**Background**

A builder of aircraft and wind-energy structures lays carbon prepreg by hand onto moulds and mandrels. It needs a robot cell that lays wide tape and narrow tows, with exchangeable heads, and also probes and trims. We expect to build six cells a year.

**Goals**

- Carry any head up to 750 kg, its centre of mass 300 mm from the mounting face, at 3.2 m from the robot's base axis.
- Lay along 10 m of floor at 0.8 m/s.
- Let the head turn on in one direction without stopping to unwind.
- Place material within ±0.25 mm.
- Lay tape 300 mm wide, pressed with at least 1 kN, and eight 6.35 mm tows that can be cut separately.
- Serve round moulds up to 2.5 m across and 3 t, mandrels 3.6 to 6 m long and 0.8 m across, and flat panels of 1.4 x 2.1 m.

**Constraints**

- The equipment stands on a flat indoor floor of 12 x 18 m, with anchors but no pit. Site lifts are limited to 3 t.
- Supply is 400 V three-phase and 6 bar air. The controller, servo drives and safety relays stand in floor cabinets under a separate contract.
- Heads mount on an ISO 9409-1 face: 200 mm bolt circle, six M12.
- Tape comes on cores of 249 mm bore, in rolls of 420 mm diameter. Tow spools have a 76.2 mm bore.
- Robot safety follows ISO 10218. Duty is two shifts.
- Works cost is to stay below €1.2 million a cell, without the floor cabinets.

The maker is a special-machine builder with machining, fabrication and assembly halls. Moulders, forges, foundries, gear cutters, printing bureaus, sheet-metal shops, extruders and motion-component dealers are within ordinary reach.

## Design

## One robot for four kinds of work

The 10 m of floor and the 750 kg head set the layout. A round mould or a mandrel can turn under the head, so the robot need not reach its far side.

| Choice | Taken | Rejected | What settles it |
|---|---|---|---|
| Carrier | six-axis arm on a floor track | fixed arm | with 3.6 m reach and work 2 m away it covers 2√(3.6² − 2²) = 6 m, not 10 |
| | | gantry | needs two raised runways about 9 m apart, and still a turning wrist |
| Shoulder relief | gas-charged cylinder | counterweight | 37 kN m needs 3.8 t at 1 m, all carried by the track |
| Wrist motors | behind the elbow | in the forearm | their weight would load the elbow, and their cables would have to follow the forearm's roll |
| Head rotation | motor beside the axis, with a belt | motor on the axis | power, bus and air need the centre |

The link arm is 1,400 mm and the forearm 1,600 mm, with the shoulder 600 mm out from the base axis. Reach to the wrist centre is 600 + 1,400 + √(1,600² + 65²) = 3,601 mm. The rotary table's centre is 3,420 mm from the track's centre line. The wrist bends by 90° at most, so the forearm must not rise while the tape head hangs plumb. With the shoe on the table, the wrist then comes out to 600 + 1,400 × cos 29.6° + 1,600 = 3,417 mm. The shoe lies 110 mm off the head's axis; turned outward, it reaches the centre.

## Holding 750 kg at arm's length

Stretched level, the shoulder carries an estimated 60 kN m and the elbow 25. A cautious count of the weights gives 67 and 30.

The balancer's ring area is π/4 × (125² − 56²) = 9,810 mm². At 110 bar it pulls 108 kN on a 340 mm lever, which gives 37 kN m. Its lever vanishes with the link arm nearly upright. A level forearm then leaves the whole 25 kN m to the shoulder's motors.

Two 48 N m motors share one input wheel at the shoulder: 2 × 48 × 313.5 × 0.8 = 24 kN m. One motor would give 12, against the 23 left over. The link arm runs between two cheeks, with the reducer in one and a trunnion on the other, which carries the link arm's 300 mm bore bearing.

The base axis and elbow use the same motor pairs and the same 560 mm reducer size. There the reducers set the limits, at 22 and 27 kN m. The cost aim settles this repetition: two servomotor sizes cover all 15 main motors.

## A shaft through the forearm

The roll and bend motors drive concentric shafts. The inner one is 32 mm in diameter and turns at up to 3,285 rpm. Unsupported between its coupling and the bevel box, it would whirl near 1,400 rpm. A bearing in the roll reducer's output cuts the longest span to 965 mm and lifts that to about 4,100 rpm, taken as pinned ends.

Roll and bend give 24 × 328.5 × 0.8 = 6.3 kN m and 6.1 kN m. With the tool changer between, a 750 kg head held level has its centre 745 mm from the bend axis. It asks for 7.36 kN × 0.745 = 5.5, plus the hand's own weight. The bend drive has 0.6 kN m left for that weight, which must be worked out before release; if it needs more, the drive must grow.

The roll reducer is the larger of the two, 440 mm against 340, because its bearing alone carries forearm, wrist and head.

The head axis turns on a crossed-roller bearing around a slip ring and air union. Belt strands at 4 kN each allow 2 × 4 kN × 0.153 m = 1.2 kN m.

## Moving seven tonnes along the floor

Arm, carriage and payload come to about 7.1 t. Two pinions push with 2 × 24 × 20 × 0.9 / 0.06 = 14 kN.

If the carriage runs into a stop at 1 m/s it brings 3.6 kJ. The drives can add 30 kN × 65 mm = 2 kJ. The end damper takes 5.9 kJ, only about 5% more than the two together. It allows 7.8 t, so the moving mass must be worked out from the final parts, and a larger damper fitted if it comes out higher.

The bed is made in three welded lengths and the rotator's towers in bolted storeys, to suit the 3 t lifts.

## Laying, cutting and pressing

The tape head has two 12 mm plates, 560 mm apart over their outer faces, with the rolls and rollers between them. An ultrasonic knife cuts against an anvil and stops about 0.1 mm short of the paper's back, so the paper can still pull the waste away. Two 650 N cylinders press the tail roller.

In the tow head each feed roller drives four tows. This saves six drives against one per lane, for the sake of cost. Each lane has its own clamp and blade.

## Materials and processes at six cells a year

| Pieces | Material | Process and what it asks |
|---|---|---|
| Base, turntable, column, wrist housing and hub | ductile iron | sand-cast, then machined; draft, cored rooms, feeding at heavy bosses |
| Link arm, arm housing, forearm | cast steel | as above; stiffer than iron at equal walls |
| Bed beams, rail seats, feet | S355 | sawn stock, welded; straight sections |
| Carriage deck, table top, cross arm | S355 | cut from plate, drilled |
| Tower walls, stand cheeks, bed skirts | S235 | cut from plate, bent where needed; flat walls, open welding corners |
| Gears | 42CrMo4 | turned, broached, hobbed, hardened, ground |
| Drive shafts, couplings | C45 | shafts sawn from stock, ground, keyways milled; couplings turned, broached and ground |
| Head plates | 6061-T6 | cut from plate, drilled |
| Belt case, arm cover | 6061-T6 | milled |
| Motor hood | PA12 | sintered from powder; no mould to pay for |
| Shoe, compaction roller | PTFE | milled, turned; prepreg releases from it |
| Bench boards | MDF | sawn, drilled; cheap to replace |

The arm's castings combine curved walls, bearing seats and motor decks, which would take many formed plates to weld. The column's lower body and the link arm have 28 mm walls, the arm housing 20. The bed is straight, so it needs no pattern.

Motors, reducers, bearings, rails, rack, balancer, tool changer and slip ring are bought.

## Measuring and wiring

One arcminute of lost motion at 3.6 m is 1 mm. All six arm joints therefore have an optical scale at the output.

Trunk cables of 22 mm run in a track chain of 170 mm bend radius, or 7.7 diameters. A second chain curls round the base axis. A housing above the elbow stores a loop of conduit for the wrist.

## Assembly and service

1. Weld, anchor and align the bed, then fit carriage and drives.
2. Fit the input wheels of the base, shoulder, elbow and bend reducers to their loose shafts on the bench, so their fitting force stays out of the reducers' bearings.
3. Set base, column, link arm and balancer, then elbow, forearm and wrist.
4. Add the head axis and cables, close the covers, then couple a head.

The bend shaft ends in a sliding keyed fit, so the wrist comes off as one unit. Oil plugs and grease nipples are reached from outside.

## Check against the brief

| Target | Verdict |
|---|---|
| 750 kg at 3.2 m | missed on cautious weights and to be tested: with the link arm at its lowest, about 53 − 33 = 20 kN m against 24; cautious weights give 27, and 30 against 27 at a level forearm; the bend axis is open until the hand's weight is known |
| 3.2 m reach | met, 3.60 m |
| 10 m at 0.8 m/s | met: 12.09 m; track 1.0 m/s, tow feed 0.95 m/s |
| Endless head rotation | met: power, bus and air pass through the slip ring and air union, so no cable winds up |
| ±0.25 mm | to be tested; the track has no scale and needs a linear one, and its 0.2 mm tooth play must be taken up by biasing the motors |
| 300 mm tape, 1 kN | met, 1.3 kN |
| Eight tows, cut separately | clamps and blades provided; shared feed and side guidance to be tested |
| Probing and trimming | a third head carries a touch probe and an ultrasonic knife; to be tested |
| Round mould, 2.5 m and 3 t | table size met, 2.82 m; with the tape head plumb, the shoe reaches the centre only of moulds up to about 160 mm high, and taller ones need the head tilted; sag to be tested, as the 30 mm top overhangs its hub by 910 mm |
| Mandrels | size met, 3.25 to 6.73 m long; 0.97 m across at the tail faceplate; the clamps that tie a mandrel to the cross arm are not included and must be added, sized for the heaviest mandrel, whose weight we need from the buyer |
| Panels | met, 1.55 x 2.40 m |
| Floor | met, 9.4 x 15.5 m standing; the arm's swing needs safety-rated limits |
| 3 t lifts | met by size, heaviest about 2.5 t (tailstock bed) |
| Supply | met, if the 400 V supply has a neutral: the transfer stand and three service outlets take 230 V |
| Tool face, cores | tool face met, six M12 on 200 mm; tow spools met, 76 mm spindle in the 76.2 mm bore; tape roll drawn at its full 420 mm; tape core missed: the chuck's jaws measure 249.07 mm and must be turned down to 248.5, then the fit of a 249 mm tape core is to be tested |
| ISO 10218 | missed so far: no perimeter guard is included, and the transfer stand's stop button cuts only its own drive; it needs a fence with interlocked gates, safety-rated limits for arm and track, and one stop circuit for the whole cell |
| Two shifts | not shown: the life of reducers, bearings, belt and chain cables must be worked out from the laying cycle |
| Cost | not costed; served by shared motors, reducer sizes and slewing drives, paired tow feeds and welded beds; the parts list must be priced against the €1.2 million before release |

These weak spots stay open:

- At full stretch the cautious loads exceed the continuous ratings of shoulder and elbow, so full payload may only pass through there. The same holds for the shoulder with the link arm upright and the forearm level, where the balancer gives nothing. Both joints need reducers rated for 32 kN m, and the shoulder the elbow's 49-tooth wheel, with its motor seats and oil plugs moved to suit: 2 × 48 × 415 × 0.8 = 32 kN m. That is only 7% above the cautious 30, so the loads must be worked out again with the new reducers' weight, and their size checked against the castings. With the link arm leaning back 40° and the forearm level, the balancer pulls the wrong way on a 282 mm lever, and the shoulder would meet 30 − (67 − 30) × sin 40° + 108 × 0.282 = 37 kN m; with heavy heads the control must stop the link arm at upright.
- The fixed shoe and hard compaction roller follow curved moulds poorly. The roller needs a silicone rubber cover on a metal core in place of its PTFE, to be tested for release, heat and pressure on a 0.8 m mandrel. Laid lengthwise there, 300 mm tape would have to drop 400 − √(400² − 150²) = 29 mm at its edges, too far for a sprung shoe or roller of this size, so tape may only go where the surface is straight across it, and tows must do the rest.
- The outside conduit may not allow the full ±350° of forearm roll. Its free roll must be measured on the first arm, and the joint's limits set to that or the stored loop lengthened.
- The transfer stand's clamps are released by hand, and the tape head's parking rest is not included. The clamps must open by air, and only with the tool changer locked on the head. The rest must be built for 750 kg and hold the tape head by both plates; the dock blocks sit on the front one alone, which would let it tip, so the rear plate needs a matching pair. The changer may open only once a head is clamped in the stand or seated on its rest.

None of the changes named here and in the table has been made yet; all must be in before release.

design.py (build123d, millimetres) builds the pieces and their assembly, and ends with product, the parts list, where each made piece names the folder of its shop programs. Its other words: bodies: what moves as one, the first standing still; joins: how the copies of a body hold; joints: a tree, each at 0 in the pose drawn; stops: copies that meet at the end of a range; loops: pins that close a linkage; couples: gears, screws, belts and cables; order: each copy with the way it comes from, and how far; show: about six seconds of the product at work; stands: false if it is held, hung or bolted down; mounted: what a wall, door or bench holds; carries: the load of its use; yearly: how many are made in a year; spec: the ratings, loads, sizes and flows of such a product; drives: what moves each axis; tools: tool points with their payload; harnesses: wires and cables with their ends, holds and runs, cut to length. Part 1 of 7:

FILE: design.py
"""Fibre placement and tape laying cell: a six-axis arm on a floor track, its heads, stands and rotators."""

import math
from bisect import bisect
from contextlib import contextmanager
from functools import cache
from itertools import accumulate
from types import SimpleNamespace as Sizes

from build123d import *


BASE_Z = 950  # underside of the arm's base above the floor
SHOULDER_X, SHOULDER_Z = 600, 1100
LINK_L, FOREARM_L, FOREARM_UP, FLANGE_L = 1400, 1600, 65, 372
A1, A2, A3, A6 = 15, -48.5, 95, -7
A5 = 90 - A2 - A3
TRACK_RANGE = (-390, 11700)
A1_RANGE, A2_RANGE, A3_RANGE, A4_RANGE, A5_RANGE = (-150, 150), (-130, 17.5), (-110, 145), (-350, 350), (-90, 90)

# ---- Standard sizes
PITCH = {3: 0.5, 4: 0.7, 5: 0.8, 6: 1, 8: 1.25, 10: 1.5, 12: 1.75, 16: 2, 20: 2.5, 24: 3}  # ISO 261 coarse
CLEARANCE = {3: 3.4, 4: 4.5, 5: 5.5, 6: 6.6, 8: 9, 10: 11, 12: 13.5, 16: 17.5, 20: 22}  # ISO 273 medium
SCREW_HEAD = {3: (5.5, 2.5), 4: (7, 3), 5: (8.5, 4), 6: (10, 5), 8: (13, 6), 10: (16, 8), 12: (18, 10), 16: (24, 14), 20: (30, 17)}  # ISO 4762: head, key
KEYS = {22: (6, 2.5), 32: (10, 3), 38: (10, 3), 60: (10, 3), 120: (18, 4)}  # shaft: DIN 6885 key width, height above the shaft
TIGHT = 0.04  # interference of a ground or reamed press fit; turned ones have twice this. Hubs are warmed and shrunk on, though listed as pressed
PILOT_PLAY, RING_TIGHT = 0.1, 0.01  # a milled recess over the pilot that it takes; interference of a small bearing's ring
TOOLING_D = 6.6  # holes by which castings are screwed to the machine's table, stopped with sealant afterwards

# ---- Bought drive units and gearing
LARGE_MOTOR = Sizes(square=192, flange=16, pilot=180, circle=215, screw=12, shaft=38, out=80, body=330, cap=385, rotor=110)  # IEC 72 flange FF215
MEDIUM_MOTOR = Sizes(square=155, flange=14, pilot=130, circle=165, screw=10, shaft=32, out=58, body=235, cap=280, rotor=84)  # IEC 72 flange FF165
MAIN_UNIT = Sizes(flange=560, thick=45, circle=520, screws=24, screw=16, pilot=470, back=110, nose=80, face=90, output=400, spigot=200, out_circle=310, out_screws=24, out_screw=20, wall=45, stub=55, seat=12)
WRIST_UNIT = Sizes(flange=340, thick=25, circle=310, screws=12, screw=12, pilot=275, back=60, nose=50, face=58, output=230, spigot=110, out_circle=176, out_screws=12, out_screw=16, wall=30, stub=45, seat=15)
FOREARM_UNIT = Sizes(**vars(WRIST_UNIT) | dict(flange=440, circle=410, pilot=370, output=325, out_circle=260))  # A4: its main bearing carries forearm, wrist and head
MODULE, BACKLASH = 4, 0.2
MAIN_FACE, WRIST_FACE = 40, 30
MAIN_PINION_Z, SWING_WHEEL_Z, SHOULDER_WHEEL_Z, ELBOW_WHEEL_Z = 19, 61, 37, 49
WRIST_PINION_Z, WRIST_WHEEL_Z, TRACK_PINION_Z = 40, 60, 30
SWING_RATIO, MAIN_RATIO, WRIST_RATIO, STEER_RATIO, TRACK_RATIO, BEVEL_RATIO = 97, 161, 219, 25, 20, 1.5
MOTOR_DECK = 30  # wall that a large motor stands on
GEAR_ROOM = 60
MOTOR_PITCH = 224  # between the two motors of A2, and of A3
SHOULDER_TILT, ELBOW_TILT = 10, 14  # of the line through each pair of motors
CABLE_BORE, STUB_D, HOLLOW_STUB_D, SHAFT_D = 96, 60, 120, 32  # the reducers' input shafts, and the small drives' shafts
MOTOR_WELL, COVER_PILOT, LANTERN_BORE, SEAL_WELL, TRUNNION_PILOT, TRACK_PILOT, CHANGER_WAY = 552, 500, 84, 436, 200, 140, 130

# ---- Base and column (origin under the base, x toward the arm, y to the motors' side)
FOOT_D, FOOT_T, BASE_H, BASE_DECK = 1280, 45, 330, 100
RING_OD, RING_TRACK, RING_ID, RING_H, RING_STEP = 900, 780, 610, 65, 5
TURNTABLE_Z = BASE_H + RING_H + RING_STEP
COLUMN_Z, COLUMN_FOOT_T, COLUMN_BORE, COLUMN_WALL = 445, 40, 590, 28
SWING_SEAT = BASE_DECK + MAIN_UNIT.face
SWING_MOTOR_Z = SWING_SEAT + MAIN_UNIT.back + GEAR_ROOM + MOTOR_DECK
TUB_TOP = 1045
TUB_ROWS = [(500, -372, 372, 372, 2), (560, -410, 420, 376, 2), (640, -520, 560, 388, 2.15), (730, -645, 660, 398, 2.3), (840, -745, 720, 404, 2.4), (950, -785, 740, 406, 2.4), (TUB_TOP + 20, -790, 740, 406, 2.4)]  # z, x0, x1, half width, fullness
CHEEK_IN, CHEEK_OUT, CHEEK_R, SHOULDER_SEAT, COVER_D = 358, 430, 350, 260, 650
CHEEK_WINDOW = [(135, 1060, 28), (-110, 850, 60), (-100, 740, 25), (215, 800, 25)]
TAIL_WINDOW = [(-285, 885, 14), (-640, 885, 14), (-470, 800, 60), (-345, 785, 25)]
TAIL_PIN, TAIL_GAP, TAIL_OUT, PIN_D, BEACON_SHELF = (-647, 965), 220, 300, 50, 1062
LUG, LUG_GAP, LUG_OUT = (-40, 350), 36, 90  # the balancer's lug on the link arm
BALANCER_D, BALANCER_L, ROD_D, ROD_L = 170, 780, 56, 800

# ---- Link arm (origin on A2), arm housing (origin on A3), forearm and wrist: x, y0, y1, z0, z1, fullness
LINK_ROWS = [(0, -320, 160, -264, 263, 5), (200, -321, 150, -274, 220, 5), (430, -346, 30, -255, 174, 5), (700, -470, -185, -215, 158, 5), (1000, -545, -282, -185, 155, 5), (1220, -555, -290, -205, 195, 5), (1400, -555, -290, -235, 235, 5)]
LINK_WALL, LINK_FAR, LINK_CAP_Y, LINK_MOUTH = 28, -330, -565, 356
LINK_NEAR = SHOULDER_SEAT - MAIN_UNIT.face
ELBOW_SEAT, ELBOW_MOTOR_Y = -190, 310
LINK_TOP = ELBOW_SEAT - MAIN_UNIT.face
ARM_REAR, ARM_FRONT, ARM_WALL, ARM_COVER_T, LANTERN_L = -320, 570, 20, 25, 100
ARM_ROWS = [(ARM_REAR, -178, 300, -240, 240, 5), (-120, -178, 298, -290, 262, 4.5), (80, -178, 292, -290, 272, 4), (300, -184, 262, -222, 282, 3.2), (460, -216, 234, -172, 289, 2.3), (ARM_FRONT, -225, 225, -160, 290, 2)]
ROLL_MOTOR_AT = (160, FOREARM_UP - 120)
ROLL_FACE = ARM_FRONT + FOREARM_UNIT.face
WRIST_X, WRIST_FLANGE_D, WRIST_FLANGE_T, WRIST_PILOT = 1100, 430, 25, 340
WRIST_ROWS = [(1115, -196, 196, -196, 196, 2), (1250, -208, 194, -190, 190, 2.4), (1420, -226, 198, -186, 186, 3.4), (1580, -230, 198, -188, 188, 4.5), (1788, -230, 198, -188, 188, 4.5)]
FORK_FAR, FORK_NEAR, FORK_OUT, FORK_END, GEAR_FLOOR, GEAR_RIM = -130, 140, 205, 1787, -190, -240
BEVEL_X, BEVEL_D = FOREARM_L - MODULE * WRIST_WHEEL_Z, 110
BEND_FACE = FORK_FAR + WRIST_UNIT.face
HUB_R, HUB_FLAT, HUB_NEAR, HUB_THROAT = 135, 131, 130, 96
TUBE_FROM, TUBE_TO, SHAFT_FROM, SHAFT_TO = -338, 462, -385, 1345

# ---- A6 unit (origin at the wrist centre, z up)
CASE_TOP, CASE_H, CASE_R, CASE_ROOF, CASE_NOSE = -230, 128, 240, 20, 495
BELT_PITCH, BELT_W, SMALL_PULLEY_Z, LARGE_PULLEY_Z, STEER_Y = 8, 50, 30, 120, 403.6
BELT_Z = -318
STEER_BOX_L, HOOD_Z, HOOD_H = 280, 60, 340
MASTER_T, TOOL_PLATE_T = 42, 31
HEAD_TOP = -FLANGE_L - MASTER_T - TOOL_PLATE_T

# ---- Track (origin on the floor under A1)
BED_START, BED_SECTION, BED_SECTIONS, RAIL_PITCH = -1420, 4720, 3, 590  # one rail screw in five is drawn
BED_L = BED_SECTION * BED_SECTIONS
BED_FOOT_T, BEAM_X, BEAM_W, BEAM_H, BEAM_WALL = 40, 450, 400, 300, 10
SEAT_X, SEAT_Z, RAIL_X, RACK_X, RACK_W = 640, 385, 600, 690, 40
BEAM_TOP, RACK_Z, DECK_Z, DECK_T, BLOCK_Y = BED_FOOT_T + BEAM_H, SEAT_Z + 35, SEAT_Z + 70, 50, 600
PINION_Z = RACK_Z + MODULE * TRACK_PINION_Z / 2
TOOTH = math.pi * MODULE
PINION_Y = [BED_START + TOOTH * gap for gap in (87, 124)]
DECK_FRONT, DECK_REAR, DECK_SIDE, DRIVE_PLATE_T = -850, 750, 745, 30
END_FRONT, END_W, END_H, END_SLOT = -2600, 1240, 450, 430
CABINET, CABINET_DEEP, CABINET_Z = 760, 300, 1060
TRACK_CHAIN_R, TRACK_CHAIN_W, TRACK_CHAIN_Y = 200, 360, -1950
SWING_CHAIN_R, SWING_CHAIN_BEND, TRAY_Z = 775, 295, 1000

# ---- Tape head (origin under the changer, x to the chute's side, y away from the screen)
HEAD_HALF, PLATE_T, TAPE_W, HEAD_DECK = 280, 12, 300, -166
HEAD_IN = HEAD_HALF - PLATE_T
HEAD_OUTLINE = [(-770, -150, 10), (-625, 0, 10), (625, 0, 10), (770, -150, 10), (770, -245, 8), (522, -245, 12), (518, -400, 12), (551, -440, 8), (162, -1047, 20), (-293, -985, 30), (-775, -490, 30)]
HEAD_WINDOW = [(-722, -208, 14), (170, -208, 20), (170, -882, 320), (-300, -882, 220), (-735, -430, 12)]
SUPPLY, FEED, TAKE_UP = (-171, -529), (320, -332), (-595, -999)
SUPPLY_R, FEED_R, TAKE_UP_R, IDLER_R = 210, 50, 66, 40
IDLERS = [(-538, -256), (640, -325), (605, -536), (-290, -872), (-690, -480)]
NOSE, NOSE_R, CHUTE_ANGLE, CHUTE_IN, CHUTE_T = (110, -1252), 20, 54, 170, 10
TAIL_ROLLER, TAIL_STROKE = (-52, -1219), 25

# ---- Stations
TABLE_AT, TABLE_D, TABLE_DRUM_D = (-3420, 3270), 2820, 2770
BARREL_D, BARREL_L, SLEW_FACE, SLEW_RATIO = 610, 815, 165, 400
LATHE_X, LATHE_Z, TAIL_BED, TAIL_BED_L, TAILSTOCK_Y, HEADSTOCK_Y = 3620, 3080, 2950, 5310, 7330, 11600
TAILSTOCK_RANGE = (-3450, 40)
TOWER_W, TOWER_FLANGE, TOWER_T, FLANGE_T = 1250, 1400, 10, 20
PLINTH_H, STOREY_H, SPIRE_H, SPIRE_TOP, STUMP_H, STUMP_TOP = 395, 830, 1090, 560, 620, 900
STAND_AT, STAND_Z, STAND_SPAN, LEG_W = (2272, -1080), 1215, 1304, 186
CHEEK_T, WEB_Y, WEB_T = 8, 250, 6
CREEL_D, CREEL_T, CREEL_DEEP, SPOOL_CIRCLE, TOWS = 900, 12, 250, 730, 8
PROBE_STAND_AT, FLAT_TABLE_AT = (1675, 700), (-2100, 9950)

# ---- Conduit housing above the elbow
SHELF_Z, SHELF_T, STORE_Y, STORE_R, STORE_H, STORE_X = 420, 8, 65, 190, 205, (-310, 470)

# ---- Finishes and materials
WHITE, BLACK, BLUE, GREY, YELLOW, RED = "#eeeeec paint", "#17181a paint", "#12308f paint", "#b4b8b4 paint", "#e0a616 paint", "#b3211c paint"
ALLOY, BLACK_ALLOY, STEEL = "anodised aluminium", "#1c1d20 anodised", "ground steel"
S235, S355, C45, GEAR_STEEL = "mild steel S235", "structural steel S355", "steel C45", "alloy steel 42CrMo4"
AL, AL_SHEET, IRON, CAST_STEEL = "aluminium 6061-T6", "aluminium 5052-H32", "ductile iron", "cast steel"

CUT = Mode.SUBTRACT
X, Y, Z = Vector(1, 0, 0), Vector(0, 1, 0), Vector(0, 0, 1)
HERE, FLIP = Location(), Rot(180, 0, 0)
SIDES = (1, -1)
LOW, HIGH = (Align.CENTER, Align.CENTER, Align.MIN), (Align.CENTER, Align.CENTER, Align.MAX)


# ======================================================================== sketches and features
def polar(r, angle, about=(0, 0)):
    return about[0] + r * math.cos(math.radians(angle)), about[1] + r * math.sin(math.radians(angle))


def ring_of(d, count, start=0, about=(0, 0)):
    return [polar(d / 2, start + 360 * k / count, about) for k in range(count)]


def grid(us, vs):
    return [(u, v) for u in us for v in vs]


def spaced(first, last, count):
    return [first + (last - first) * k / (count - 1) for k in range(count)]


def point(axis, level, at=(0, 0)):
    """Across x a sketch has the coordinates y, z; across y it has x, z; across z it has x, y."""
    return {"x": Vector(level, *at), "y": Vector(at[0], level, at[1]), "z": Vector(*at, level)}[axis[-1]]


def facing(way, level, at=(0, 0), turn=0):
    """A place on a face that looks along way ("+x", "-y", ...); turn is counted in the sketch's coordinates."""
    return Plane(point(way, level, at), x_dir=point(way, 0, polar(1, turn)), z_dir=point(way, -1 if way[0] == "-" else 1)).location


def outline(corners, radius=0):
    """A polygon; a third number rounds that corner."""
    with BuildSketch() as sketch:
        turning = sum(a[0] * b[1] - a[1] * b[0] for a, b in zip(corners, [*corners[1:], corners[0]]))
        Polygon(*[c[:2] for c in corners][:: 1 if turning > 0 else -1], align=None)
        for u, v, r in [(*c, radius)[:3] for c in corners]:
            if r:
                fillet(sketch.vertices().sort_by_distance((u, v, 0))[0], r)
    return sketch.sketch


def rect(u0, u1, v0, v1, radius=0):
    return outline([(u0, v0), (u1, v0), (u1, v1), (u0, v1)], radius)


def square(side, radius=0):
    return rect(-side / 2, side / 2, -side / 2, side / 2, radius)


def discs(d, *centres):
    with BuildSketch() as sketch:
        with Locations(*(centres or [(0, 0)])):
            Circle(d / 2)
    return sketch.sketch


def oval(a, ra, b, rb):
    """Two circles and the tangents between them."""
    way = math.degrees(math.atan2(b[1] - a[1], b[0] - a[0]))
    spread = math.degrees(math.acos((ra - rb) / math.dist(a, b)))
    with BuildSketch() as sketch:
        with BuildLine():
            first = ThreePointArc(polar(ra, way + spread, a), polar(ra, way + 180, a), polar(ra, way - spread, a))
            second = ThreePointArc(polar(rb, way - spread, b), polar(rb, way, b), polar(rb, way + spread, b))
            Line(first @ 1, second @ 0)
            Line(second @ 1, first @ 0)
        make_face()
    return sketch.sketch


def sector(r0, r1, start, end):
    with BuildSketch() as sketch:
        with BuildLine():
            inner, outer = (CenterArc((0, 0), r, start, end - start) for r in (r0, r1))
            Line(inner @ 0, outer @ 0)
            Line(inner @ 1, outer @ 1)
        make_face()
    return sketch.sketch


def strip(path, t, radius=None):
    """The section of a bent sheet: the metal lies t to the left of the path; a third number is that bend's inner radius."""
    spots = [Vector(*p[:2]) for p in path]
    ways = [(b - a).normalized() for a, b in zip(spots, spots[1:])]
    right, left = [], []
    for k, spot in enumerate(spots):
        before, after = ways[max(k - 1, 0)], ways[min(k, len(ways) - 1)]
        other = spot + Z.cross(before + after) * (t / (1 + before.dot(after)))
        r = (*path[k], radius or 1.5 * t)[2]
        radii = (0, 0) if k in (0, len(ways)) else (r + t, r) if before.cross(after).Z > 0 else (r, r + t)
        right.append((spot.X, spot.Y, radii[0]))
        left.append((other.X, other.Y, radii[1]))
    return outline(right + left[::-1])


def gear(teeth):
    """Involute teeth of 20 degrees, with the root curve that the hob leaves; one is centred on +x."""
    r, nose = MODULE * teeth / 2, 0.2 * MODULE
    base, tip, deep, flank = r * math.cos(math.radians(20)), r + MODULE, 1.25 * MODULE - nose, math.tan(math.radians(20))
    root, thick = r - deep - nose, math.pi * MODULE / 2 - BACKLASH
    roll = lambda at: math.tan(math.acos(base / at)) - math.acos(base / at)
    half = lambda at: math.degrees(thick / (2 * r) + roll(r) - roll(at))
    foot = []
    for run in (deep / flank * share for share in (0, 0.15, 0.35, 0.65, 1)):
        across, down = (v * (1 + nose / math.hypot(run, deep)) for v in (run, deep))
        foot.append((math.hypot(r - down, across), math.degrees((thick / 2 + deep * flank + nose * r / base + run) / r - math.atan2(across, r - down))))
    involute = [(at, half(at)) for at in spaced(foot[-1][0], tip, 5)]
    edges = []
    for middle in spaced(0, 360, teeth + 1)[:-1]:
        edges += [Edge.make_spline([Vector(polar(at, middle + side * a)) for at, a in curve]) for side in SIDES for curve in (involute, foot[:-1] + involute[:1])]
        edges.append(Edge.make_three_point_arc(*(polar(tip, middle + k * half(tip)) for k in (-1, 0, 1))))
        edges.append(Edge.make_three_point_arc(*(polar(root, middle + a) for a in (foot[0][1], 180 / teeth, 360 / teeth - foot[0][1]))))
    return Face(Wire(edges))


def prism(axis, sketch, start, end, mode=Mode.ADD, taper=0):
    """Extrudes a sketch along an axis from one level to another."""
    faces = (facing({"x": "+x", "y": "-y", "z": "+z"}[axis], start) * sketch).faces()
    way = point(axis, math.copysign(1, end - start))
    return extrude([f if f.normal_at().dot(way) > 0 else -f for f in faces], amount=abs(end - start), taper=taper, mode=mode)


def block(x0, x1, y0, y1, z0, z1, mode=Mode.ADD):
    prism("z", rect(x0, x1, y0, y1), z0, z1, mode)


def boss(axis, d, start, end, *centres):
    prism(axis, discs(d, *centres), start, end)


def bore(axis, d, start, end, *centres):
    prism(axis, discs(d, *centres), start, end, CUT)


def turned(profile, axis="z", at=(0, 0), mode=Mode.ADD):
    """Revolves corners given as (diameter, level) or (diameter, level, radius)."""
    place = facing("+" + axis, 0, at)
    half = outline([(d / 2, *rest) for d, *rest in profile])
    revolve((place * (Plane.XZ * half)).faces(), Axis(place.position, point(axis, 1)), mode=mode)


def sleeve(outer, inner, start, end, edge=0.5):
    """A ring or pin along z with a lead-in chamfer at each edge."""
    inside = [(inner + 2 * edge, end), (inner, end - edge), (inner, start + edge), (inner + 2 * edge, start)] if inner else [(0, end), (0, start)]
    turned([(outer - 2 * edge, start), (outer, start + edge), (outer, end - edge), (outer - 2 * edge, end), *inside])


def head_recesses(way, level, spots, mode=CUT):
    """Cast into a face that is machined, for the heads of the screws in its tooling holes."""
    with Locations(*[facing(way, level, spot) * Pos(0, 0, -6) for spot in spots]):
        Cone(10, 11, 14, align=LOW, mode=mode)


def key(shaft, start, end):
    """The key that a bought shaft comes with, on +x."""
    wide, high = KEYS[shaft]
    block(shaft / 2 - 3, shaft / 2 + high, -wide / 2, wide / 2, start, end)


def keyway_reach(shaft):
    return shaft / 2 + KEYS[shaft][1] + 0.3


def keyway(shaft, start, end):
    block(0, keyway_reach(shaft), -KEYS[shaft][0] / 2, KEYS[shaft][0] / 2, start, end, CUT)


class Bolts:
    """A set of like screws: where their heads bear, how much they clamp, and the holes that they need."""

    def __init__(self, size, length, grip, way="+z", level=0, spots=((0, 0),), places=None):
        self.size, self.length, self.grip = size, length, grip
        self.places = places or [facing(way, level, spot) for spot in spots]
        self.depth = length - grip + 2 * PITCH[size]

    def at(self, *frames):
        return Bolts(self.size, self.length, self.grip, places=[frame * place for frame in frames for place in self.places])

    def _cut(self, d, top, depth):
        with Locations(*[place * Pos(0, 0, top) for place in self.places]):
            Cylinder(d / 2, depth, align=HIGH, mode=CUT)

    def clear(self, sunk=0):
        """Clearance holes, counterbored if the heads are sunk."""
        self._cut(CLEARANCE[self.size], 0, self.grip)
        if sunk:
            self._cut(SCREW_HEAD[self.size][0] + 2, sunk, sunk)

    def tap(self, through=0):
        """Tapped holes: blind, or through a wall of that thickness."""
        self._cut(self.size, -self.grip, through or self.depth)

    def threads(self, through=0):
        ends = lambda place, down: list((place * Pos(0, 0, -down)).position)
        return [thread(self.size, ends(p, self.grip), ends(p, self.grip + (through or self.depth))) for p in self.places]


def thread(d, start, end, male=False, pitch=None):
    return {"male": male, "d": d, "pitch": pitch or PITCH[d], "from": list(start), "to": list(end)}


# ======================================================================== lofted bodies
def section(x, y0, y1, z0, z1, n, slope):
    """The outline across X at x, widest at z = 0. n: 2 an ellipse, 6 nearly square. Both halves lean in by slope, the draft."""
    y, half, edges = (y0 + y1) / 2, (y1 - y0) / 2, []
    for high in (z1, z0):
        lean = min(slope * abs(high), 0.6 * half)
        turns = [k * math.pi / 400 for k in range(401)]
        rise = [abs(math.sin(t)) ** (2 / n) if 0 < k < 400 else 0 for k, t in enumerate(turns)]
        fine = [(x, y + (half - lean * r) * math.copysign(abs(math.cos(t)) ** (2 / n), math.cos(t)), high * r) for t, r in zip(turns, rise)]
        run = [0, *accumulate(map(math.dist, fine, fine[1:]))]
        spots = [(bisect(run, s := run[-1] * k / 12) - 1, s) for k in range(1, 12)]
        between = [Vector(fine[i]) + (Vector(fine[i + 1]) - Vector(fine[i])) * ((s - run[i]) / (run[i + 1] - run[i])) for i, s in spots]
        ways = [Vector(0, -lean, way * high).normalized() * (run[-1] / 12) for way in SIDES]
        edges.append(Edge.make_spline([Vector(fine[0]), *between, Vector(fine[-1])], ways, parameters=list(range(13)), scale=False))
    return Wire(edges)


def barrel(row, depth):
    """Rows that close an end over depth, round about y."""
    x, y0, y1, z0, z1, n = row
    return [(x + depth * (1 - math.sqrt(1 - f * f)), y0, y1, z0 * f, z1 * f, n) for f in (0.12, 0.2, 0.3, 0.4, 0.5, 0.6, 0.7, 0.8, 0.87, 0.93, 0.97, 0.99, 1)]


def even(rows, count):
    """Rows at even steps, on curves that pass through the given ones and never overshoot them."""
    steps = [math.hypot(b[0] - a[0], max(abs(v - u) for u, v in zip(a[1:5], b[1:5]))) for a, b in zip(rows, rows[1:])]
    rates = [[(v - u) / h for u, v in zip(a, b)] for a, b, h in zip(rows, rows[1:], steps)]
    slopes = [rates[0], *([2 * p * q / (p + q) if p * q > 0 else 0 for p, q in zip(a, b)] for a, b in zip(rates, rates[1:])), rates[-1]]
    out = []
    for s in spaced(0, sum(steps), count):
        k = 0
        while k < len(steps) - 1 and s > steps[k]:
            s, k = s - steps[k], k + 1
        t, h = s / steps[k], steps[k]
        out.append([(1 + 2 * t) * (1 - t) ** 2 * a + t * (1 - t) ** 2 * h * p + t * t * (3 - 2 * t) * b + t * t * (t - 1) * h * q for a, b, p, q in zip(rows[k], rows[k + 1], slopes[k], slopes[k + 1])])
    return out


def row_slope(rows, k, i):
    before, after = rows[max(k - 1, 0)], rows[min(k + 1, len(rows) - 1)]
    return (after[i] - before[i]) / (after[0] - before[0])


def rows_inside(rows, wall):
    return [(r[0], *(r[i] + wall * math.hypot(1, row_slope(rows, k, i)) * (1 if i % 2 else -1) for i in range(1, 5)), r[5]) for k, r in enumerate(rows)]


def lofted(rows, wall=0, end=0, past=1, at=Plane.XY):
    """A smooth solid along X through rows; end is the radius of a barrel end. With wall: the room inside, which runs past an open end."""
    rows = rows_inside(rows, wall)
    for way, radius in ((1, 0), (-1, end)):
        first, *rest = rows[::way]
        first = (first[0] + way * (wall if radius else -past * bool(wall)), *first[1:])
        rows = ((barrel(first, way * (radius - wall)) if radius else [first]) + rest)[::way]
    rows = even(rows, 24 if end else 14)
    steep = [min(math.hypot(1, max(abs(row_slope(rows, k, 1)), abs(row_slope(rows, k, 2)))), 4) for k in range(len(rows))]
    return Solid.make_loft([at * section(*r, math.tan(math.radians(2)) * s) for r, s in zip(rows, steep)])


# ======================================================================== the lists that make up the product
PIECES, PLACES, HOLDS, STUDS, BODIES = {}, {}, {}, {}, {"ground": []}
JOINS, JOINTS, COUPLES, LOOPS, DRIVES, MOUNTED, ORDER = [], [], [], [], [], [], [[]]


def title(maker):
    return maker.__name__.removeprefix("make_").replace("_", " ").capitalize()


def made(material, finish, **more):
    """Enters the piece below in the parts list as made."""
    def enter(maker):
        PIECES[title(maker)] = {"folder": maker.__name__.removeprefix("make_"), "material": material, "finish": finish, **more}
        return maker
    return enter


def bought(name, finish, kg, material="steel", **more):
    """Enters the piece below in the parts list as bought."""
    def enter(maker):
        PIECES[title(maker)] = {"bought": name, "material": material, "finish": finish, "grams": round(kg * 1000), **more}
        return maker
    return enter


def placed(piece, shape):
    return [place * shape for place in PLACES[piece]]


def join(how, first, *others):
    JOINS.extend([first, other, how] for other in others)


class Frame:
    """A place on one of the bodies. Pieces are fitted from it, in the order of assembly."""

    def __init__(self, body, place):
        self.body, self.place = body, place

    def at(self, place):
        return Frame(self.body, self.place * place)

    def on(self, other):
        return Frame(other.body, self.place)

    def spot(self, *at):
        return [round(v, 3) for v in (self.place * Pos(*(at or (0, 0, 0)))).position]

    def way(self, along):
        return [round(v, 6) for v in (self.place * Pos(along)).position - self.place.position]

    def joint(self, name, place=HERE, axis=Z, limits=None, kind="hinge", body=None, **more):
        """A new body that turns or slides on this one."""
        moved = Frame(body or name, self.place * place)
        JOINTS.append({"name": name, "type": kind, "on": self.body, "moves": moved.body, "at": moved.spot(), "axis": moved.way(axis), **({"range": list(limits)} if limits else {}), **more})
        return moved

    def copy(self, piece, place=HERE):
        PLACES.setdefault(piece, []).append(self.place * place)
        BODIES.setdefault(self.body, []).append(name := f"{piece}-{len(PLACES[piece])}")
        return name

    def step(self, copies, *moves, **more):
        """One step of the assembly; the moves lead from the copies' place outward."""
        moves = moves or [Z * 300]
        route = {"path": [self.way(m) for m in moves]} if moves[1:] else {"from": self.way(moves[0].normalized()), "travel": round(moves[0].length)}
        ORDER[-1].append({"put": list(copies), **(more or route)})
        return copies

    def put(self, piece, place=HERE, *moves, **joins):
        return self.put_all(piece, [place], *moves, **joins)[0]

    def put_all(self, piece, places, *moves, **joins):
        copies = self.step([self.copy(piece, place) for place in places], *moves)
        fit_clamps(piece, self.at(places[0]))
        for how, others in joins.items():
            for copy in copies:
                join(how, copy, *([others] if isinstance(others, str) else others))
        return copies

    def screw(self, *sets, via=()):
        """Each set is one step; via is the screws' way on, once they are clear of their holes."""
        for bolts in sets:
            size, first = f"M{bolts.size}x{bolts.length}", bolts.places[0]
            PIECES["Screw " + size] = {"bought": "ISO4762 " + size, "finish": "zinc steel"}
            self.step([self.copy("Screw " + size, place) for place in bolts.places], (first * Pos(0, 0, bolts.length + 2)).position - first.position, *via)

    def screw_singly(self, bolts, spread, *via):
        """Each screw first moves out from the middle of the set, by spread times its distance."""
        middle = sum((place.position for place in bolts.places), Vector()) / len(bolts.places)
        for place in bolts.places:
            self.screw(Bolts(bolts.size, bolts.length, bolts.grip, places=[place]), via=[(place.position - middle) * spread, *via])

    @contextmanager
    def group(self, name, *moves):
        """What is fitted inside is built aside, and then goes in as one."""
        ORDER.append([])
        yield
        steps = ORDER.pop()
        ORDER[-1].append({"group": name, "steps": steps})
        self.step(["@" + name], *moves)


def couple(follows, drive, ratio, follower, driver, **more):
    COUPLES.append({"follows": follows, "drive": drive, "ratio": ratio, "between": [follower, driver], **more})


def drive(joint, by, rated, peak, speed, brake=True, **more):
    DRIVES.append({"joint": joint, "by": list(by), "rated": rated, "peak": peak, "speed": speed, "brake": brake, **more})


# ======================================================================== standard parts and bought drive units
def make_screw(size, length):
    head, across = SCREW_HEAD[size]
    with BuildPart() as screw:
        turned([(0, -length), (size - 1, -length), (size, 0.5 - length), (size, 0), (head, 0), (head, 0.9 * size), (head - 0.2 * size, size), (0, size)])
        with BuildSketch(Plane.XY.offset(size)):
            RegularPolygon(across / 2, 6, major_radius=False)
        extrude(amount=-0.55 * size, mode=CUT)
    return screw.part


def bearing_ring(inside, outside, wide, inner):
    """One ring of a ball bearing; the row of balls is a ridge on the inner one."""
    track, ball = (inside + outside) / 2, min(wide / 4, (outside - inside) / 8)
    edge, gap = (inside, -0.1) if inner else (outside, 0.1)
    with BuildPart() as ring:
        turned([(edge, 0), (track + gap, 0), (track + gap, wide / 2 - ball), (track + gap + 2 * ball, wide / 2), (track + gap, wide / 2 + ball), (track + gap, wide), (edge, wide)])
    return ring.part


BEARINGS = {"Shoulder bearing": ("61960-2RS", 300, 420, 56), "Wrist bearing": ("61834-2RS", 170, 215, 22), "Tube bearing": ("6012-2RS", 60, 95, 18), "Shaft bearing": ("60/32-2RS", 32, 58, 13), "Small bearing": ("6003-2RS", 17, 35, 10)}


def fit_bearing(name, outer, inner, housing, shaft, *moves):
    """A ball bearing goes in as one; each ring is pressed into or onto the copy named, if that is there already.
    Seats between shoulders are drawn at the bearing's own sizes, without their k5 and J7"""
    code, inside, outside, wide = BEARINGS[name]
    for ring in ("outer", "inner"):
        PIECES[f"{name} {ring}"] = {"bought": f"ball bearing {code}, {inside} x {outside} x {wide}", "material": "bearing steel", "finish": STEEL, "grams": round((outside**2 - inside**2) * wide * 0.0023)}
    rings = outer.step([outer.copy(name + " outer"), inner.copy(name + " inner")], *moves)
    JOINS.extend([ring, seat, "press"] for ring, seat in zip(rings, (housing, shaft)) if seat)
    return rings


# A servomotor's flange lies on z = 0; its shaft points to -z, and its two angled sockets on +y look toward the flange.
def motor_bolts(m):
    return Bolts(m.screw, {12: 35, 10: 30}[m.screw], m.flange, "+z", m.flange, ring_of(m.circle, 4, 45))


def motor_sockets(m):
    """Mouths of the power and the encoder socket."""
    return Vector(-20, m.square / 2 + 24, m.body - 60), Vector(20, m.square / 2 + 24, m.body - 50)


def motor_case(m):
    half, flat = m.square / 2, m.circle * 0.707 - m.square / 2 - 16
    with BuildPart() as case:
        prism("z", square(m.square, 14), 0, m.flange)
        sleeve(m.pilot - 0.04, 0, -4, 1)
        prism("z", outline([(half, flat), (flat, half), (-flat, half), (-half, flat), (-half, -flat), (-flat, -half), (flat, -half), (half, -flat)]), m.flange, m.body)
        prism("z", square(m.square, 34), m.body - 28, m.body + 12)
        prism("z", discs(34, *ring_of(m.circle + 10, 4, 45)), m.body - 28, m.body + 12, CUT)  # ways for the driver
        turned([(0, m.body), (m.square - 14, m.body), (m.square - 24, m.cap, 10), (m.square - 62, m.cap), (m.square - 66, m.cap - 5), (0, m.cap - 5)])
        for side in SIDES:
            prism("x", rect(-flat / 2, flat / 2, 40, m.body - 50, 6), side * (half - 2), side * half, CUT)
        for mouth, d in zip(motor_sockets(m), (28, 22)):
            boss("y", d - 2, half - 4, mouth.Y, (mouth.X, mouth.Z + 28))
            boss("z", d, mouth.Z, mouth.Z + 44, (mouth.X, mouth.Y))
        bore("z", m.shaft + 7.1, -4, m.cap)
        bore("z", m.rotor + 2, 34, m.body - 76)
        bore("z", m.rotor + 10, m.body - 56, m.body - 10)
        motor_bolts(m).clear()
    return case.part


def motor_rotor(m):
    shoulder = (MAIN_FACE + 2 if m is LARGE_MOTOR else WRIST_FACE) - m.out
    with BuildPart() as rotor:
        sleeve(m.shaft, 0, -m.out, 0, 1)
        boss("z", m.shaft + 7, shoulder, m.cap - 7)
        boss("z", m.rotor, 35, m.body - 77)
        key(m.shaft, 2 - m.out, shoulder - 2)
    return rotor.part


def motor_brake(m):
    with BuildPart() as brake:
        sleeve(m.rotor + 10, m.shaft + 8, m.body - 56, m.body - 10)
    return brake.part


def motor_encoder(m):
    with BuildPart() as encoder:
        prism("z", oval((0, 0), 29, (0, 35), 9), m.cap - 5, m.cap + 16)
        fillet(encoder.edges().group_by(Axis.Z)[-1], 4)
    return encoder.part


def motor_seat(m, deep, way_in, *frames):
    """Pilot recess, way for the pinion and tapped holes for motors."""
    with Locations(*frames):
        Cylinder((m.pilot + PILOT_PLAY) / 2, 5, align=HIGH, mode=CUT)
        Cylinder(way_in / 2, deep, align=HIGH, mode=CUT)
    motor_bolts(m).at(*frames).tap(through=deep)


LARGE_SERVO = "synchronous servomotor 400 V 8.2 kW, 48 N m, peak 150 N m, 14 A, 3500 rpm, with 24 V spring brake and absolute encoder"
MEDIUM_SERVO = "synchronous servomotor 400 V 3.8 kW, 24 N m, peak 65 N m, 7.5 A, 3300 rpm, with 24 V spring brake and absolute encoder"


@bought(LARGE_SERVO, BLACK, 29)
def make_large_motor():
    return motor_case(LARGE_MOTOR)


@bought(LARGE_SERVO, STEEL, 11)
def make_large_motor_rotor():
    return motor_rotor(LARGE_MOTOR)


@bought(LARGE_SERVO, "blackened steel", 3)
def make_large_motor_brake():
    return motor_brake(LARGE_MOTOR)


@bought(LARGE_SERVO, "aluminium", 0.3)
def make_large_motor_encoder():
    return motor_encoder(LARGE_MOTOR)


@bought(MEDIUM_SERVO, BLACK, 14)
def make_medium_motor():
    return motor_case(MEDIUM_MOTOR)


@bought(MEDIUM_SERVO, STEEL, 5.5)
def make_medium_motor_rotor():
    return motor_rotor(MEDIUM_MOTOR)


@bought(MEDIUM_SERVO, "blackened steel", 1.8)
def make_medium_motor_brake():
    return motor_brake(MEDIUM_MOTOR)


@bought(MEDIUM_SERVO, "aluminium", 0.3)
def make_medium_motor_encoder():
    return motor_encoder(MEDIUM_MOTOR)


def fit_motor(name, seat, m, pinion=None, phase=0):
    """A servomotor on its seat, with its pinion shrunk onto the keyed shaft beforehand."""
    kind = "Large motor" if m is LARGE_MOTOR else "Medium motor"
    shaft = seat.joint(name, Rot(0, 0, phase))
    with seat.group(name, Z * 500):
        case, rotor, *_ = seat.step([seat.copy(kind), shaft.copy(kind + " rotor"), seat.copy(kind + " brake"), seat.copy(kind + " encoder")])
        pinion = pinion and shaft.put(pinion, Pos(0, 0, 2 * (m is LARGE_MOTOR) - m.out), Z * -80, press=rotor)
    seat.screw(motor_bolts(m))
    return Sizes(name=name, seat=seat, sizes=m, case=case, rotor=rotor, pinion=pinion, pair=[case, rotor], shaft=shaft)


# A cycloidal reducer's flange bears on z = 0; its output looks to +z and its input shaft to -z.
def case_bolts(u):
    return Bolts(u.screw, {16: 70, 12: 45}[u.screw], u.thick, "+z", u.thick, ring_of(u.circle, u.screws, 180 / u.screws))


def output_bolts(u):
    """Class 12.9. Friction alone carries 106 kN m at the main units and 19 kN m at the wrist's."""
    return Bolts(u.out_screw, {20: 80, 16: 55}[u.out_screw], u.wall, "+z", u.face + u.wall, ring_of(u.out_circle, u.out_screws, 180 / u.out_screws))


READER_H = 30
READER_BOLTS = Bolts(4, 30, 22, "+z", 22, [(0, -11), (0, 11)])


def reader_seat(u):
    return Pos(u.pilot / 2 + 17, 0, u.face - 2 - READER_H)


def reducer_case(u, shaft):
    with BuildPart() as case:
        turned([(shaft + 10.1, -u.back), (u.pilot - 30, -u.back), (u.pilot - 8, 11 - u.back), (u.pilot - 8, -24), (u.pilot - 0.06, -20), (u.pilot - 0.06, 0), (u.flange, 0), (u.flange, u.thick, 2),
                (u.pilot, u.thick), (u.pilot, u.nose, 2), (u.output + 0.1, u.nose), (u.output + 0.1, 20 - u.back), (shaft + 10.1, 20 - u.back)])
        block(u.pilot / 2 - 5, u.pilot / 2 + 30, -17, 17, u.thick - 1, reader_seat(u).position.Z)
        case_bolts(u).clear()
        READER_BOLTS.at(reader_seat(u)).tap()
    return case.part


def reducer_output(u, shaft, hollow):
    with BuildPart() as output:
        turned([(shaft + 10.1, 20.2 - u.back), (u.output, 20.2 - u.back), (u.output, u.face - 1), (u.output - 2, u.face), (u.spigot - 0.05, u.face), (u.spigot - 0.05, u.face + 5),
                (u.spigot - 2, u.face + 6), (hollow, u.face + 6), (hollow, 20.2), (shaft + 10.1, 20.2)])
        output_bolts(u).tap()
    return output.part


def reducer_input(u, shaft, hollow, longer=0):
    end, seat = -u.back - u.stub - longer, -u.back - u.seat - longer
    with BuildPart() as part:
        turned([(hollow, end), (shaft - 2, end), (shaft, end + 1), (shaft, seat), (shaft + 6, seat), (shaft + 6, -u.back - 2), (shaft + 10, -u.back - 2), (shaft + 10, 20), (hollow, 20)])
        key(shaft, end + 4, seat - 2)
        if longer:
            turned([(shaft - 4, seat + 20), (shaft + 8, seat + 14), (shaft + 8, -u.back - 8), (shaft - 4, -u.back - 14)], mode=CUT)
            sleeve(17 + RING_TIGHT, 0, end - 25, end + 1)  # journal for the pilot bearing
    return part.part


def case_threads(u):
    return READER_BOLTS.at(reader_seat(u)).threads()


SWING_REDUCER = f"hollow cycloidal reducer 560, {SWING_RATIO}:1, 22 kN m, sealed, with main bearing"
MAIN_REDUCER = f"cycloidal reducer 560, {MAIN_RATIO}:1, 27 kN m, peak 68 kN m, sealed, with main bearing and input shaft"
WRIST_REDUCER = f"hollow cycloidal reducer 340, {WRIST_RATIO}:1, 6.8 kN m at a mean 5 rpm, peak 12 kN m, sealed, with main bearing"
ROLL_REDUCER = f"hollow cycloidal reducer 440, {WRIST_RATIO}:1, 6.8 kN m at a mean 5 rpm, peak 12 kN m, sealed, with main bearing for a tilting moment of 20 kN m"
ELBOW_REACH = ELBOW_MOTOR_Y - ELBOW_SEAT - MAIN_UNIT.back - GEAR_ROOM - MOTOR_DECK  # A3's input shaft crosses the arm housing


@bought(SWING_REDUCER, "blackened steel", 105, threads=case_threads(MAIN_UNIT))
def make_swing_reducer():
    return reducer_case(MAIN_UNIT, HOLLOW_STUB_D)


@bought(SWING_REDUCER, STEEL, 150, threads=output_bolts(MAIN_UNIT).threads())
def make_swing_reducer_output():
    return reducer_output(MAIN_UNIT, HOLLOW_STUB_D, CABLE_BORE)


@bought(SWING_REDUCER, STEEL, 7)
def make_swing_reducer_input():
    return reducer_input(MAIN_UNIT, HOLLOW_STUB_D, CABLE_BORE + 4)


@bought(MAIN_REDUCER, WHITE, 108, threads=case_threads(MAIN_UNIT))
def make_main_reducer():
    return reducer_case(MAIN_UNIT, STUB_D)


@bought(MAIN_REDUCER, STEEL, 165, threads=output_bolts(MAIN_UNIT).threads())
def make_main_reducer_output():
    return reducer_output(MAIN_UNIT, STUB_D, 0)


@bought(MAIN_REDUCER, STEEL, 5)
def make_main_reducer_input():
    return reducer_input(MAIN_UNIT, STUB_D, 0)


@bought(MAIN_REDUCER, STEEL, 13)
def make_main_reducer_long_input():
    return reducer_input(MAIN_UNIT, STUB_D, 0, ELBOW_REACH)


@bought(ROLL_REDUCER, WHITE, 34, threads=case_threads(FOREARM_UNIT))
def make_roll_reducer():
    return reducer_case(FOREARM_UNIT, STUB_D)


@bought(ROLL_REDUCER, STEEL, 50, threads=output_bolts(FOREARM_UNIT).threads())
def make_roll_reducer_output():
    return reducer_output(FOREARM_UNIT, STUB_D, 58 - 2 * RING_TIGHT)


@bought(ROLL_REDUCER, STEEL, 2)
def make_roll_reducer_input():
    return reducer_input(FOREARM_UNIT, STUB_D, 40)


@bought(WRIST_REDUCER, WHITE, 22, threads=case_threads(WRIST_UNIT))
def make_wrist_reducer():
    return reducer_case(WRIST_UNIT, STUB_D)


@bought(WRIST_REDUCER, STEEL, 28, threads=output_bolts(WRIST_UNIT).threads())
def make_wrist_reducer_output():
    return reducer_output(WRIST_UNIT, STUB_D, 58 - 2 * RING_TIGHT)


@bought(WRIST_REDUCER, STEEL, 2)
def make_wrist_reducer_input():
    return reducer_input(WRIST_UNIT, STUB_D, 40)


def scale_ring(seat, outside, wide):
    """Ordered to its seat as measured, and shrunk on; that stresses it to 125 MPa at most."""
    with BuildPart() as ring:
        sleeve(outside, seat - min(seat / 1600, 0.2), 0, wide)
    return ring.part


@bought("optical angle scale ring 796", "stainless steel", 2.4)
def make_swing_scale():
    return scale_ring(RING_TRACK, RING_TRACK + 16, 16)


@bought("optical angle scale ring 476", "stainless steel", 2.4)
def make_main_scale():
    return scale_ring(MAIN_UNIT.output, MAIN_UNIT.pilot + 6, 6)


@bought("optical angle scale ring 516", "stainless steel", 1.7)
def make_elbow_scale():
    return scale_ring(MAIN_UNIT.pilot, 516, 6)


@bought("optical angle scale ring 376", "stainless steel", 1.1)
def make_roll_scale():
    return scale_ring(FOREARM_UNIT.output, FOREARM_UNIT.pilot + 6, 5)


@bought("optical angle scale ring 281", "stainless steel", 0.8)
def make_wrist_scale():
    return scale_ring(WRIST_UNIT.output, WRIST_UNIT.pilot + 6, 5)


@bought("optical angle scale ring 320", "stainless steel", 0.9)
def make_steering_scale():
    return scale_ring(280, 320, 6)


@bought("absolute optical encoder reading head 5 V 0.25 A, with its lead", "black plastic", 0.06, "aluminium")
def make_reading_head():
    with BuildPart() as head:
        prism("z", rect(-13, 13, -17, 17, 2), 0, READER_H)
        READER_BOLTS.clear(sunk=8)
    return head.part


def fit_reader(seat):
    head = seat.put("Reading head", HERE, Z * 40)
    seat.screw(READER_BOLTS)
    return Sizes(copy=head, seat=seat)


def fit_reducer(axis, kind, u, seat, other, ratio, wheel=None, scale=None, reach=0, pilot=None):
    """A reducer as it is made ready on the bench: its case on the seat's body, its output on the other, with scale and input wheel.
    Its input shaft is supplied loose: it stands on the anvil to take its wheel and pilot bearing, then slides into mesh behind the unit's circlip"""
    spindle = seat.joint(axis + " input")
    case, output = seat.step([seat.copy(kind), seat.on(other).copy(kind + " output")])
    if scale:
        seat.on(other).put(scale, Pos(0, 0, u.nose + 1), Z * 40, press=output)
    with seat.group(axis + " input shaft", Z * -(u.back + 60)):
        stub = spindle.put(kind + (" long input" if reach else " input"))
        wheel = wheel and spindle.put(wheel, Pos(0, 0, -u.back - u.seat - reach) * FLIP, Z * -120, press=stub)
        if pilot:
            fit_bearing("Small bearing", pilot.seat, pilot.seat.on(spindle), pilot.housing, stub, Z * 60)
    couple(axis + " input", axis, ratio, stub, output, unit=True)
    return Sizes(case=case, output=output, stub=stub, wheel=wheel, spindle=spindle, reader=scale and fit_reader(seat.at(reader_seat(u))))


# ======================================================================== gears
# Those of A1, A2 and A5 run in fluid grease. Those of A3 and A4 stand free in the arm housing, and get adhesive gear grease through a nipple each.
# Covers and motor flanges are set in flange sealant, and all screws in thread locker.
def spur_gear(teeth, wide, shaft):
    d = shaft - TIGHT
    with BuildPart() as wheel:
        prism("z", gear(teeth), 0, wide)
        turned([(0, 0), (d + 2, 0), (d, 1), (d, wide - 1), (d + 2, wide), (0, wide)], mode=CUT)
        keyway(shaft, 0, wide)
    return wheel.part


@made(GEAR_STEEL, "steel")
def make_main_pinion():
    return spur_gear(MAIN_PINION_Z, MAIN_FACE, LARGE_MOTOR.shaft)


@made(GEAR_STEEL, "steel")
def make_shoulder_wheel():
    return spur_gear(SHOULDER_WHEEL_Z, MAIN_FACE, STUB_D)


@made(GEAR_STEEL, "steel")
def make_elbow_wheel():
    return spur_gear(ELBOW_WHEEL_Z, MAIN_FACE, STUB_D)


@made(GEAR_STEEL, "steel")
def make_swing_wheel():
    return spur_gear(SWING_WHEEL_Z, MAIN_FACE, HOLLOW_STUB_D)


@made(GEAR_STEEL, "steel")
def make_wrist_pinion():
    return spur_gear(WRIST_PINION_Z, WRIST_FACE, MEDIUM_MOTOR.shaft)


@made(GEAR_STEEL, "steel")
def make_wrist_wheel():
    return spur_gear(WRIST_WHEEL_Z, WRIST_FACE, STUB_D)


def twin_seats(teeth, apart=None, reach=0, turn=0):
    """Seats of the two motors that share one input wheel, in the reducer's coordinates."""
    span = MODULE * (MAIN_PINION_Z + teeth) / 2
    half = apart / 2 if apart else span
    return [Pos(side * half, -math.sqrt(span**2 - half**2), -MAIN_UNIT.back - GEAR_ROOM - MOTOR_DECK - reach) * FLIP * Rot(0, 0, turn) for side in SIDES]


def meshing(wheel, teeth, seat, pinion_teeth):
    """The angle at which a pinion meshes, on a seat that looks the other way than the wheel's frame."""
    bearing = lambda here, there: math.degrees(math.atan2(*list((here.place.inverse() * there.place).position)[1::-1]))
    return bearing(seat, wheel) - bearing(wheel, seat) * teeth / pinion_teeth + 180 / pinion_teeth


def fit_twins(axis, frame, seats, unit, teeth):
    seats = [frame.at(seat) for seat in seats]
    motors = [fit_motor(f"{axis} motor {k}", seat, LARGE_MOTOR, "Main pinion", meshing(unit.spindle, teeth, seat, MAIN_PINION_Z)) for k, seat in enumerate(seats, 1)]
    for motor in motors:
        couple(motor.name, axis + " input", teeth / MAIN_PINION_Z, motor.pinion, unit.wheel)
    return motors


# ======================================================================== cable clamps, grommets and earth studs
CLAMP_STUD = 12

CLAMPS = {  # the piece that carries it, its seat (the bundle runs along the seat's x), bore, height
    "riser": ("Carriage deck", facing("+z", DECK_Z + DECK_T, (0, -330), 90), 54, 180),
    "deck": ("Carriage deck", facing("+z", DECK_Z + DECK_T, (440, -690)), 21, 180),
    "column foot": ("Turntable", facing("+z", SWING_MOTOR_Z, (-230, 0)), 54, 290),
    "near cheek": ("Column", facing("+y", CHEEK_OUT - 7, (290, 810), 10), 26, 45),
    "tail": ("Column", facing("-y", 7 - CHEEK_OUT, (-60, 975), 35), 40, 130),
    "far cheek": ("Column", facing("-y", 8 - CHEEK_OUT, (235, 1215), -15), 40, 180),
    "link": ("Link arm", facing("+z", -166, (900, -385)), 40, 130),
    "elbow": ("Arm housing", facing("-y", -199, (470, 150), 90), 40, 45),
    "shelf front": ("Dress saddle", facing("-z", SHELF_Z - SHELF_T, (270, -40), 150), 40, 45),
    "shelf rear": ("Dress saddle", facing("-z", SHELF_Z - SHELF_T, (-220, 80)), 32, 45),
    "conduit rear": ("Dress saddle", facing("+y", ELBOW_MOTOR_Y + SHELF_T, (-480, 315), 5), 40, 45),
    "conduit front": ("Dress saddle", facing("+y", ELBOW_MOTOR_Y + SHELF_T, (400, 382), 5), 40, 45),
    "store": ("Dress saddle", facing("+z", SHELF_Z, (400, 170)), 40, 130),
    "forearm": ("Wrist housing", facing("+z", 187, (1230, 0), 15), 40, 130),
    "hood": ("Conduit plate", facing("+z", HOOD_Z + HOOD_H + 20, (40, STEER_Y + 150), 165), 40, 45),
    "wrist": ("Wrist housing", facing("+z", 182, (1380, 40), 90), 5, 20),
    "wrist centre": ("Belt case", facing("+z", CASE_TOP, (-22, 252), 130), 19, -CASE_TOP),
    "head rear": ("Rear plate", facing("+y", HEAD_HALF, (-20, -330), 90), 20, 130),
    "chute": ("Rear plate", facing("+y", HEAD_HALF, (480, -660), 130), 14, 130),
    "under deck": ("Front plate", facing("+y", -HEAD_IN, (195, -300), 90), 13, 20),
    "valves": ("Front plate", facing("+y", -HEAD_IN, (90, -880), 45), 13, 20),
    "stalk": ("Front plate", facing("+y", -HEAD_IN, (-470, -760), 160), 5, 20),
    "table floor": ("Table floor", facing("+z", FLANGE_T, (0, 590), 90), 21, 180),
}


def make_cable_clamp(d, high):
    with BuildPart() as clamp:
        turned([(0, -CLAMP_STUD), (12, -CLAMP_STUD), (12, 0), (22, 0), (22, 8), (16, 10), (16, high - d / 2), (0, high - d / 2)])
        boss("x", d + 14, -12, 12, (0, high))
        bore("x", d, -12, 12, (0, high))
    return clamp.part


def bushing(hole, way, wall):
    with BuildPart() as bush:
        turned([(way, 3), (hole + 8, 3), (hole + 8, 0), (hole - 0.4, 0), (hole - 0.4, -wall), (hole + 0.8, -wall), (hole - 2, -wall - 4), (way, -wall - 4)])
    return bush.part


@bought("snap bushing for a 50 hole", "black plastic", 0.01, "TPU")
def make_grommet():
    return bushing(50, 44, PLATE_T)


@bought("snap bushing for a 22 hole", "black plastic", 0.01, "TPU")
def make_lead_grommet():
    return bushing(22, 11.5, CASE_ROOF)


EARTHS = {  # the piece that carries a stud, and its seat; the wire leaves along the seat's x
    "End panel": facing("+y", END_FRONT + 4, (-250, 120), -90),
    "Carriage deck": facing("+z", DECK_Z + DECK_T, (-520, -800)),
    "Head deck": facing("+z", HEAD_DECK, (-630, 170)),
    "Creel plate": facing("-z", -CREEL_T, (170, 110), -90),
    "Probe deck": facing("+z", 12, (140, 0), 180),
    "Stand web": facing("+y", WEB_T - WEB_Y, (-200, 260), -90),
}


@bought("earth stud M6 with serrated flange, toothed washer and nut", "brass", 0.012, "brass", threads=[thread(6, (0, 0, 0), (0, 0, -6), True)])
def make_earth_stud():
    with BuildPart() as stud:
        turned([(0, -6), (6, -6), (6, 0), (14, 0), (14, 4), (6, 4), (6, 14), (0, 14)])
        prism("z", outline(ring_of(11.5, 6)), 5.5, 11)
    return stud.part


def earth_seat(piece, deep):
    Bolts(6, deep, 0, places=[EARTHS[piece]]).tap(deep)


def clamp_flats(piece):
    """The drafted flats on which a casting's clamps stand."""
    with Locations(*[seat for carrier, seat, *_ in CLAMPS.values() if carrier == piece]):
        Cone(13, 19, 24, align=LOW, mode=CUT)


def clamp_seats(piece, deep=CLAMP_STUD + 2 * PITCH[12]):
    Bolts(12, deep, 0, places=[seat for carrier, seat, *_ in CLAMPS.values() if carrier == piece]).tap(deep)


def fit_clamps(piece, frame):
    if piece in EARTHS and piece not in STUDS:
        seat = frame.at(EARTHS[piece])
        STUDS[piece] = seat.put("Earth stud", HERE, Z * 8), seat
    for name, (carrier, seat, d, high) in CLAMPS.items():
        if carrier == piece:
            kind, seat = f"Cable clamp {d}x{high}", frame.at(seat)
            PIECES[kind] = {"bought": f"lined cable clamp {d} on a steel M12 post {high} high", "material": S355, "finish": "blackened steel", "grams": 4 * d + round(1.6 * high), "threads": [thread(12, (0, 0, 0), (0, 0, -CLAMP_STUD), True)]}
            way_in = [Z * 30, X * 500 - Y * 55, Y * -400] if piece == "Link arm" else [Z * 20]
            HOLDS[name] = {"by": seat.put(kind, HERE, *way_in), "at": seat.spot(0, 0, high), "along": seat.way(X)}


# ======================================================================== track; the tailstock's bed is built in the same way
def rail_spots(length):
    return [RAIL_PITCH * (k + 0.5) for k in range(round(length / RAIL_PITCH))]


def rail_bolts(length):
    return Bolts(12, 45, 26, "+z", 26, [(0, y) for y in rail_spots(length)])


def rack_bolts(length):
    return Bolts(8, 20, 8, "+z", 8, [(-9, y) for y in rail_spots(length)])


def bed_beam(length):
    with BuildPart() as beam:
        prism("y", rect(-BEAM_W / 2, BEAM_W / 2, 0, BEAM_H, 2 * BEAM_WALL), 0, length)
        prism("y", rect(BEAM_WALL - BEAM_W / 2, BEAM_W / 2 - BEAM_WALL, BEAM_WALL, BEAM_H - BEAM_WALL, BEAM_WALL), 0, length, CUT)
    return beam.part


def rail_seat(length, racked=True):
    with BuildPart() as seat:
        block(-90, 90, 0, length, BEAM_TOP - SEAT_Z, 0)
        rail_bolts(length).at(Pos(RAIL_X - SEAT_X, 0, 0)).tap()
        if racked:
            rack_bolts(length).at(Pos(RACK_X - SEAT_X, 0, 0)).tap()
    return seat.part
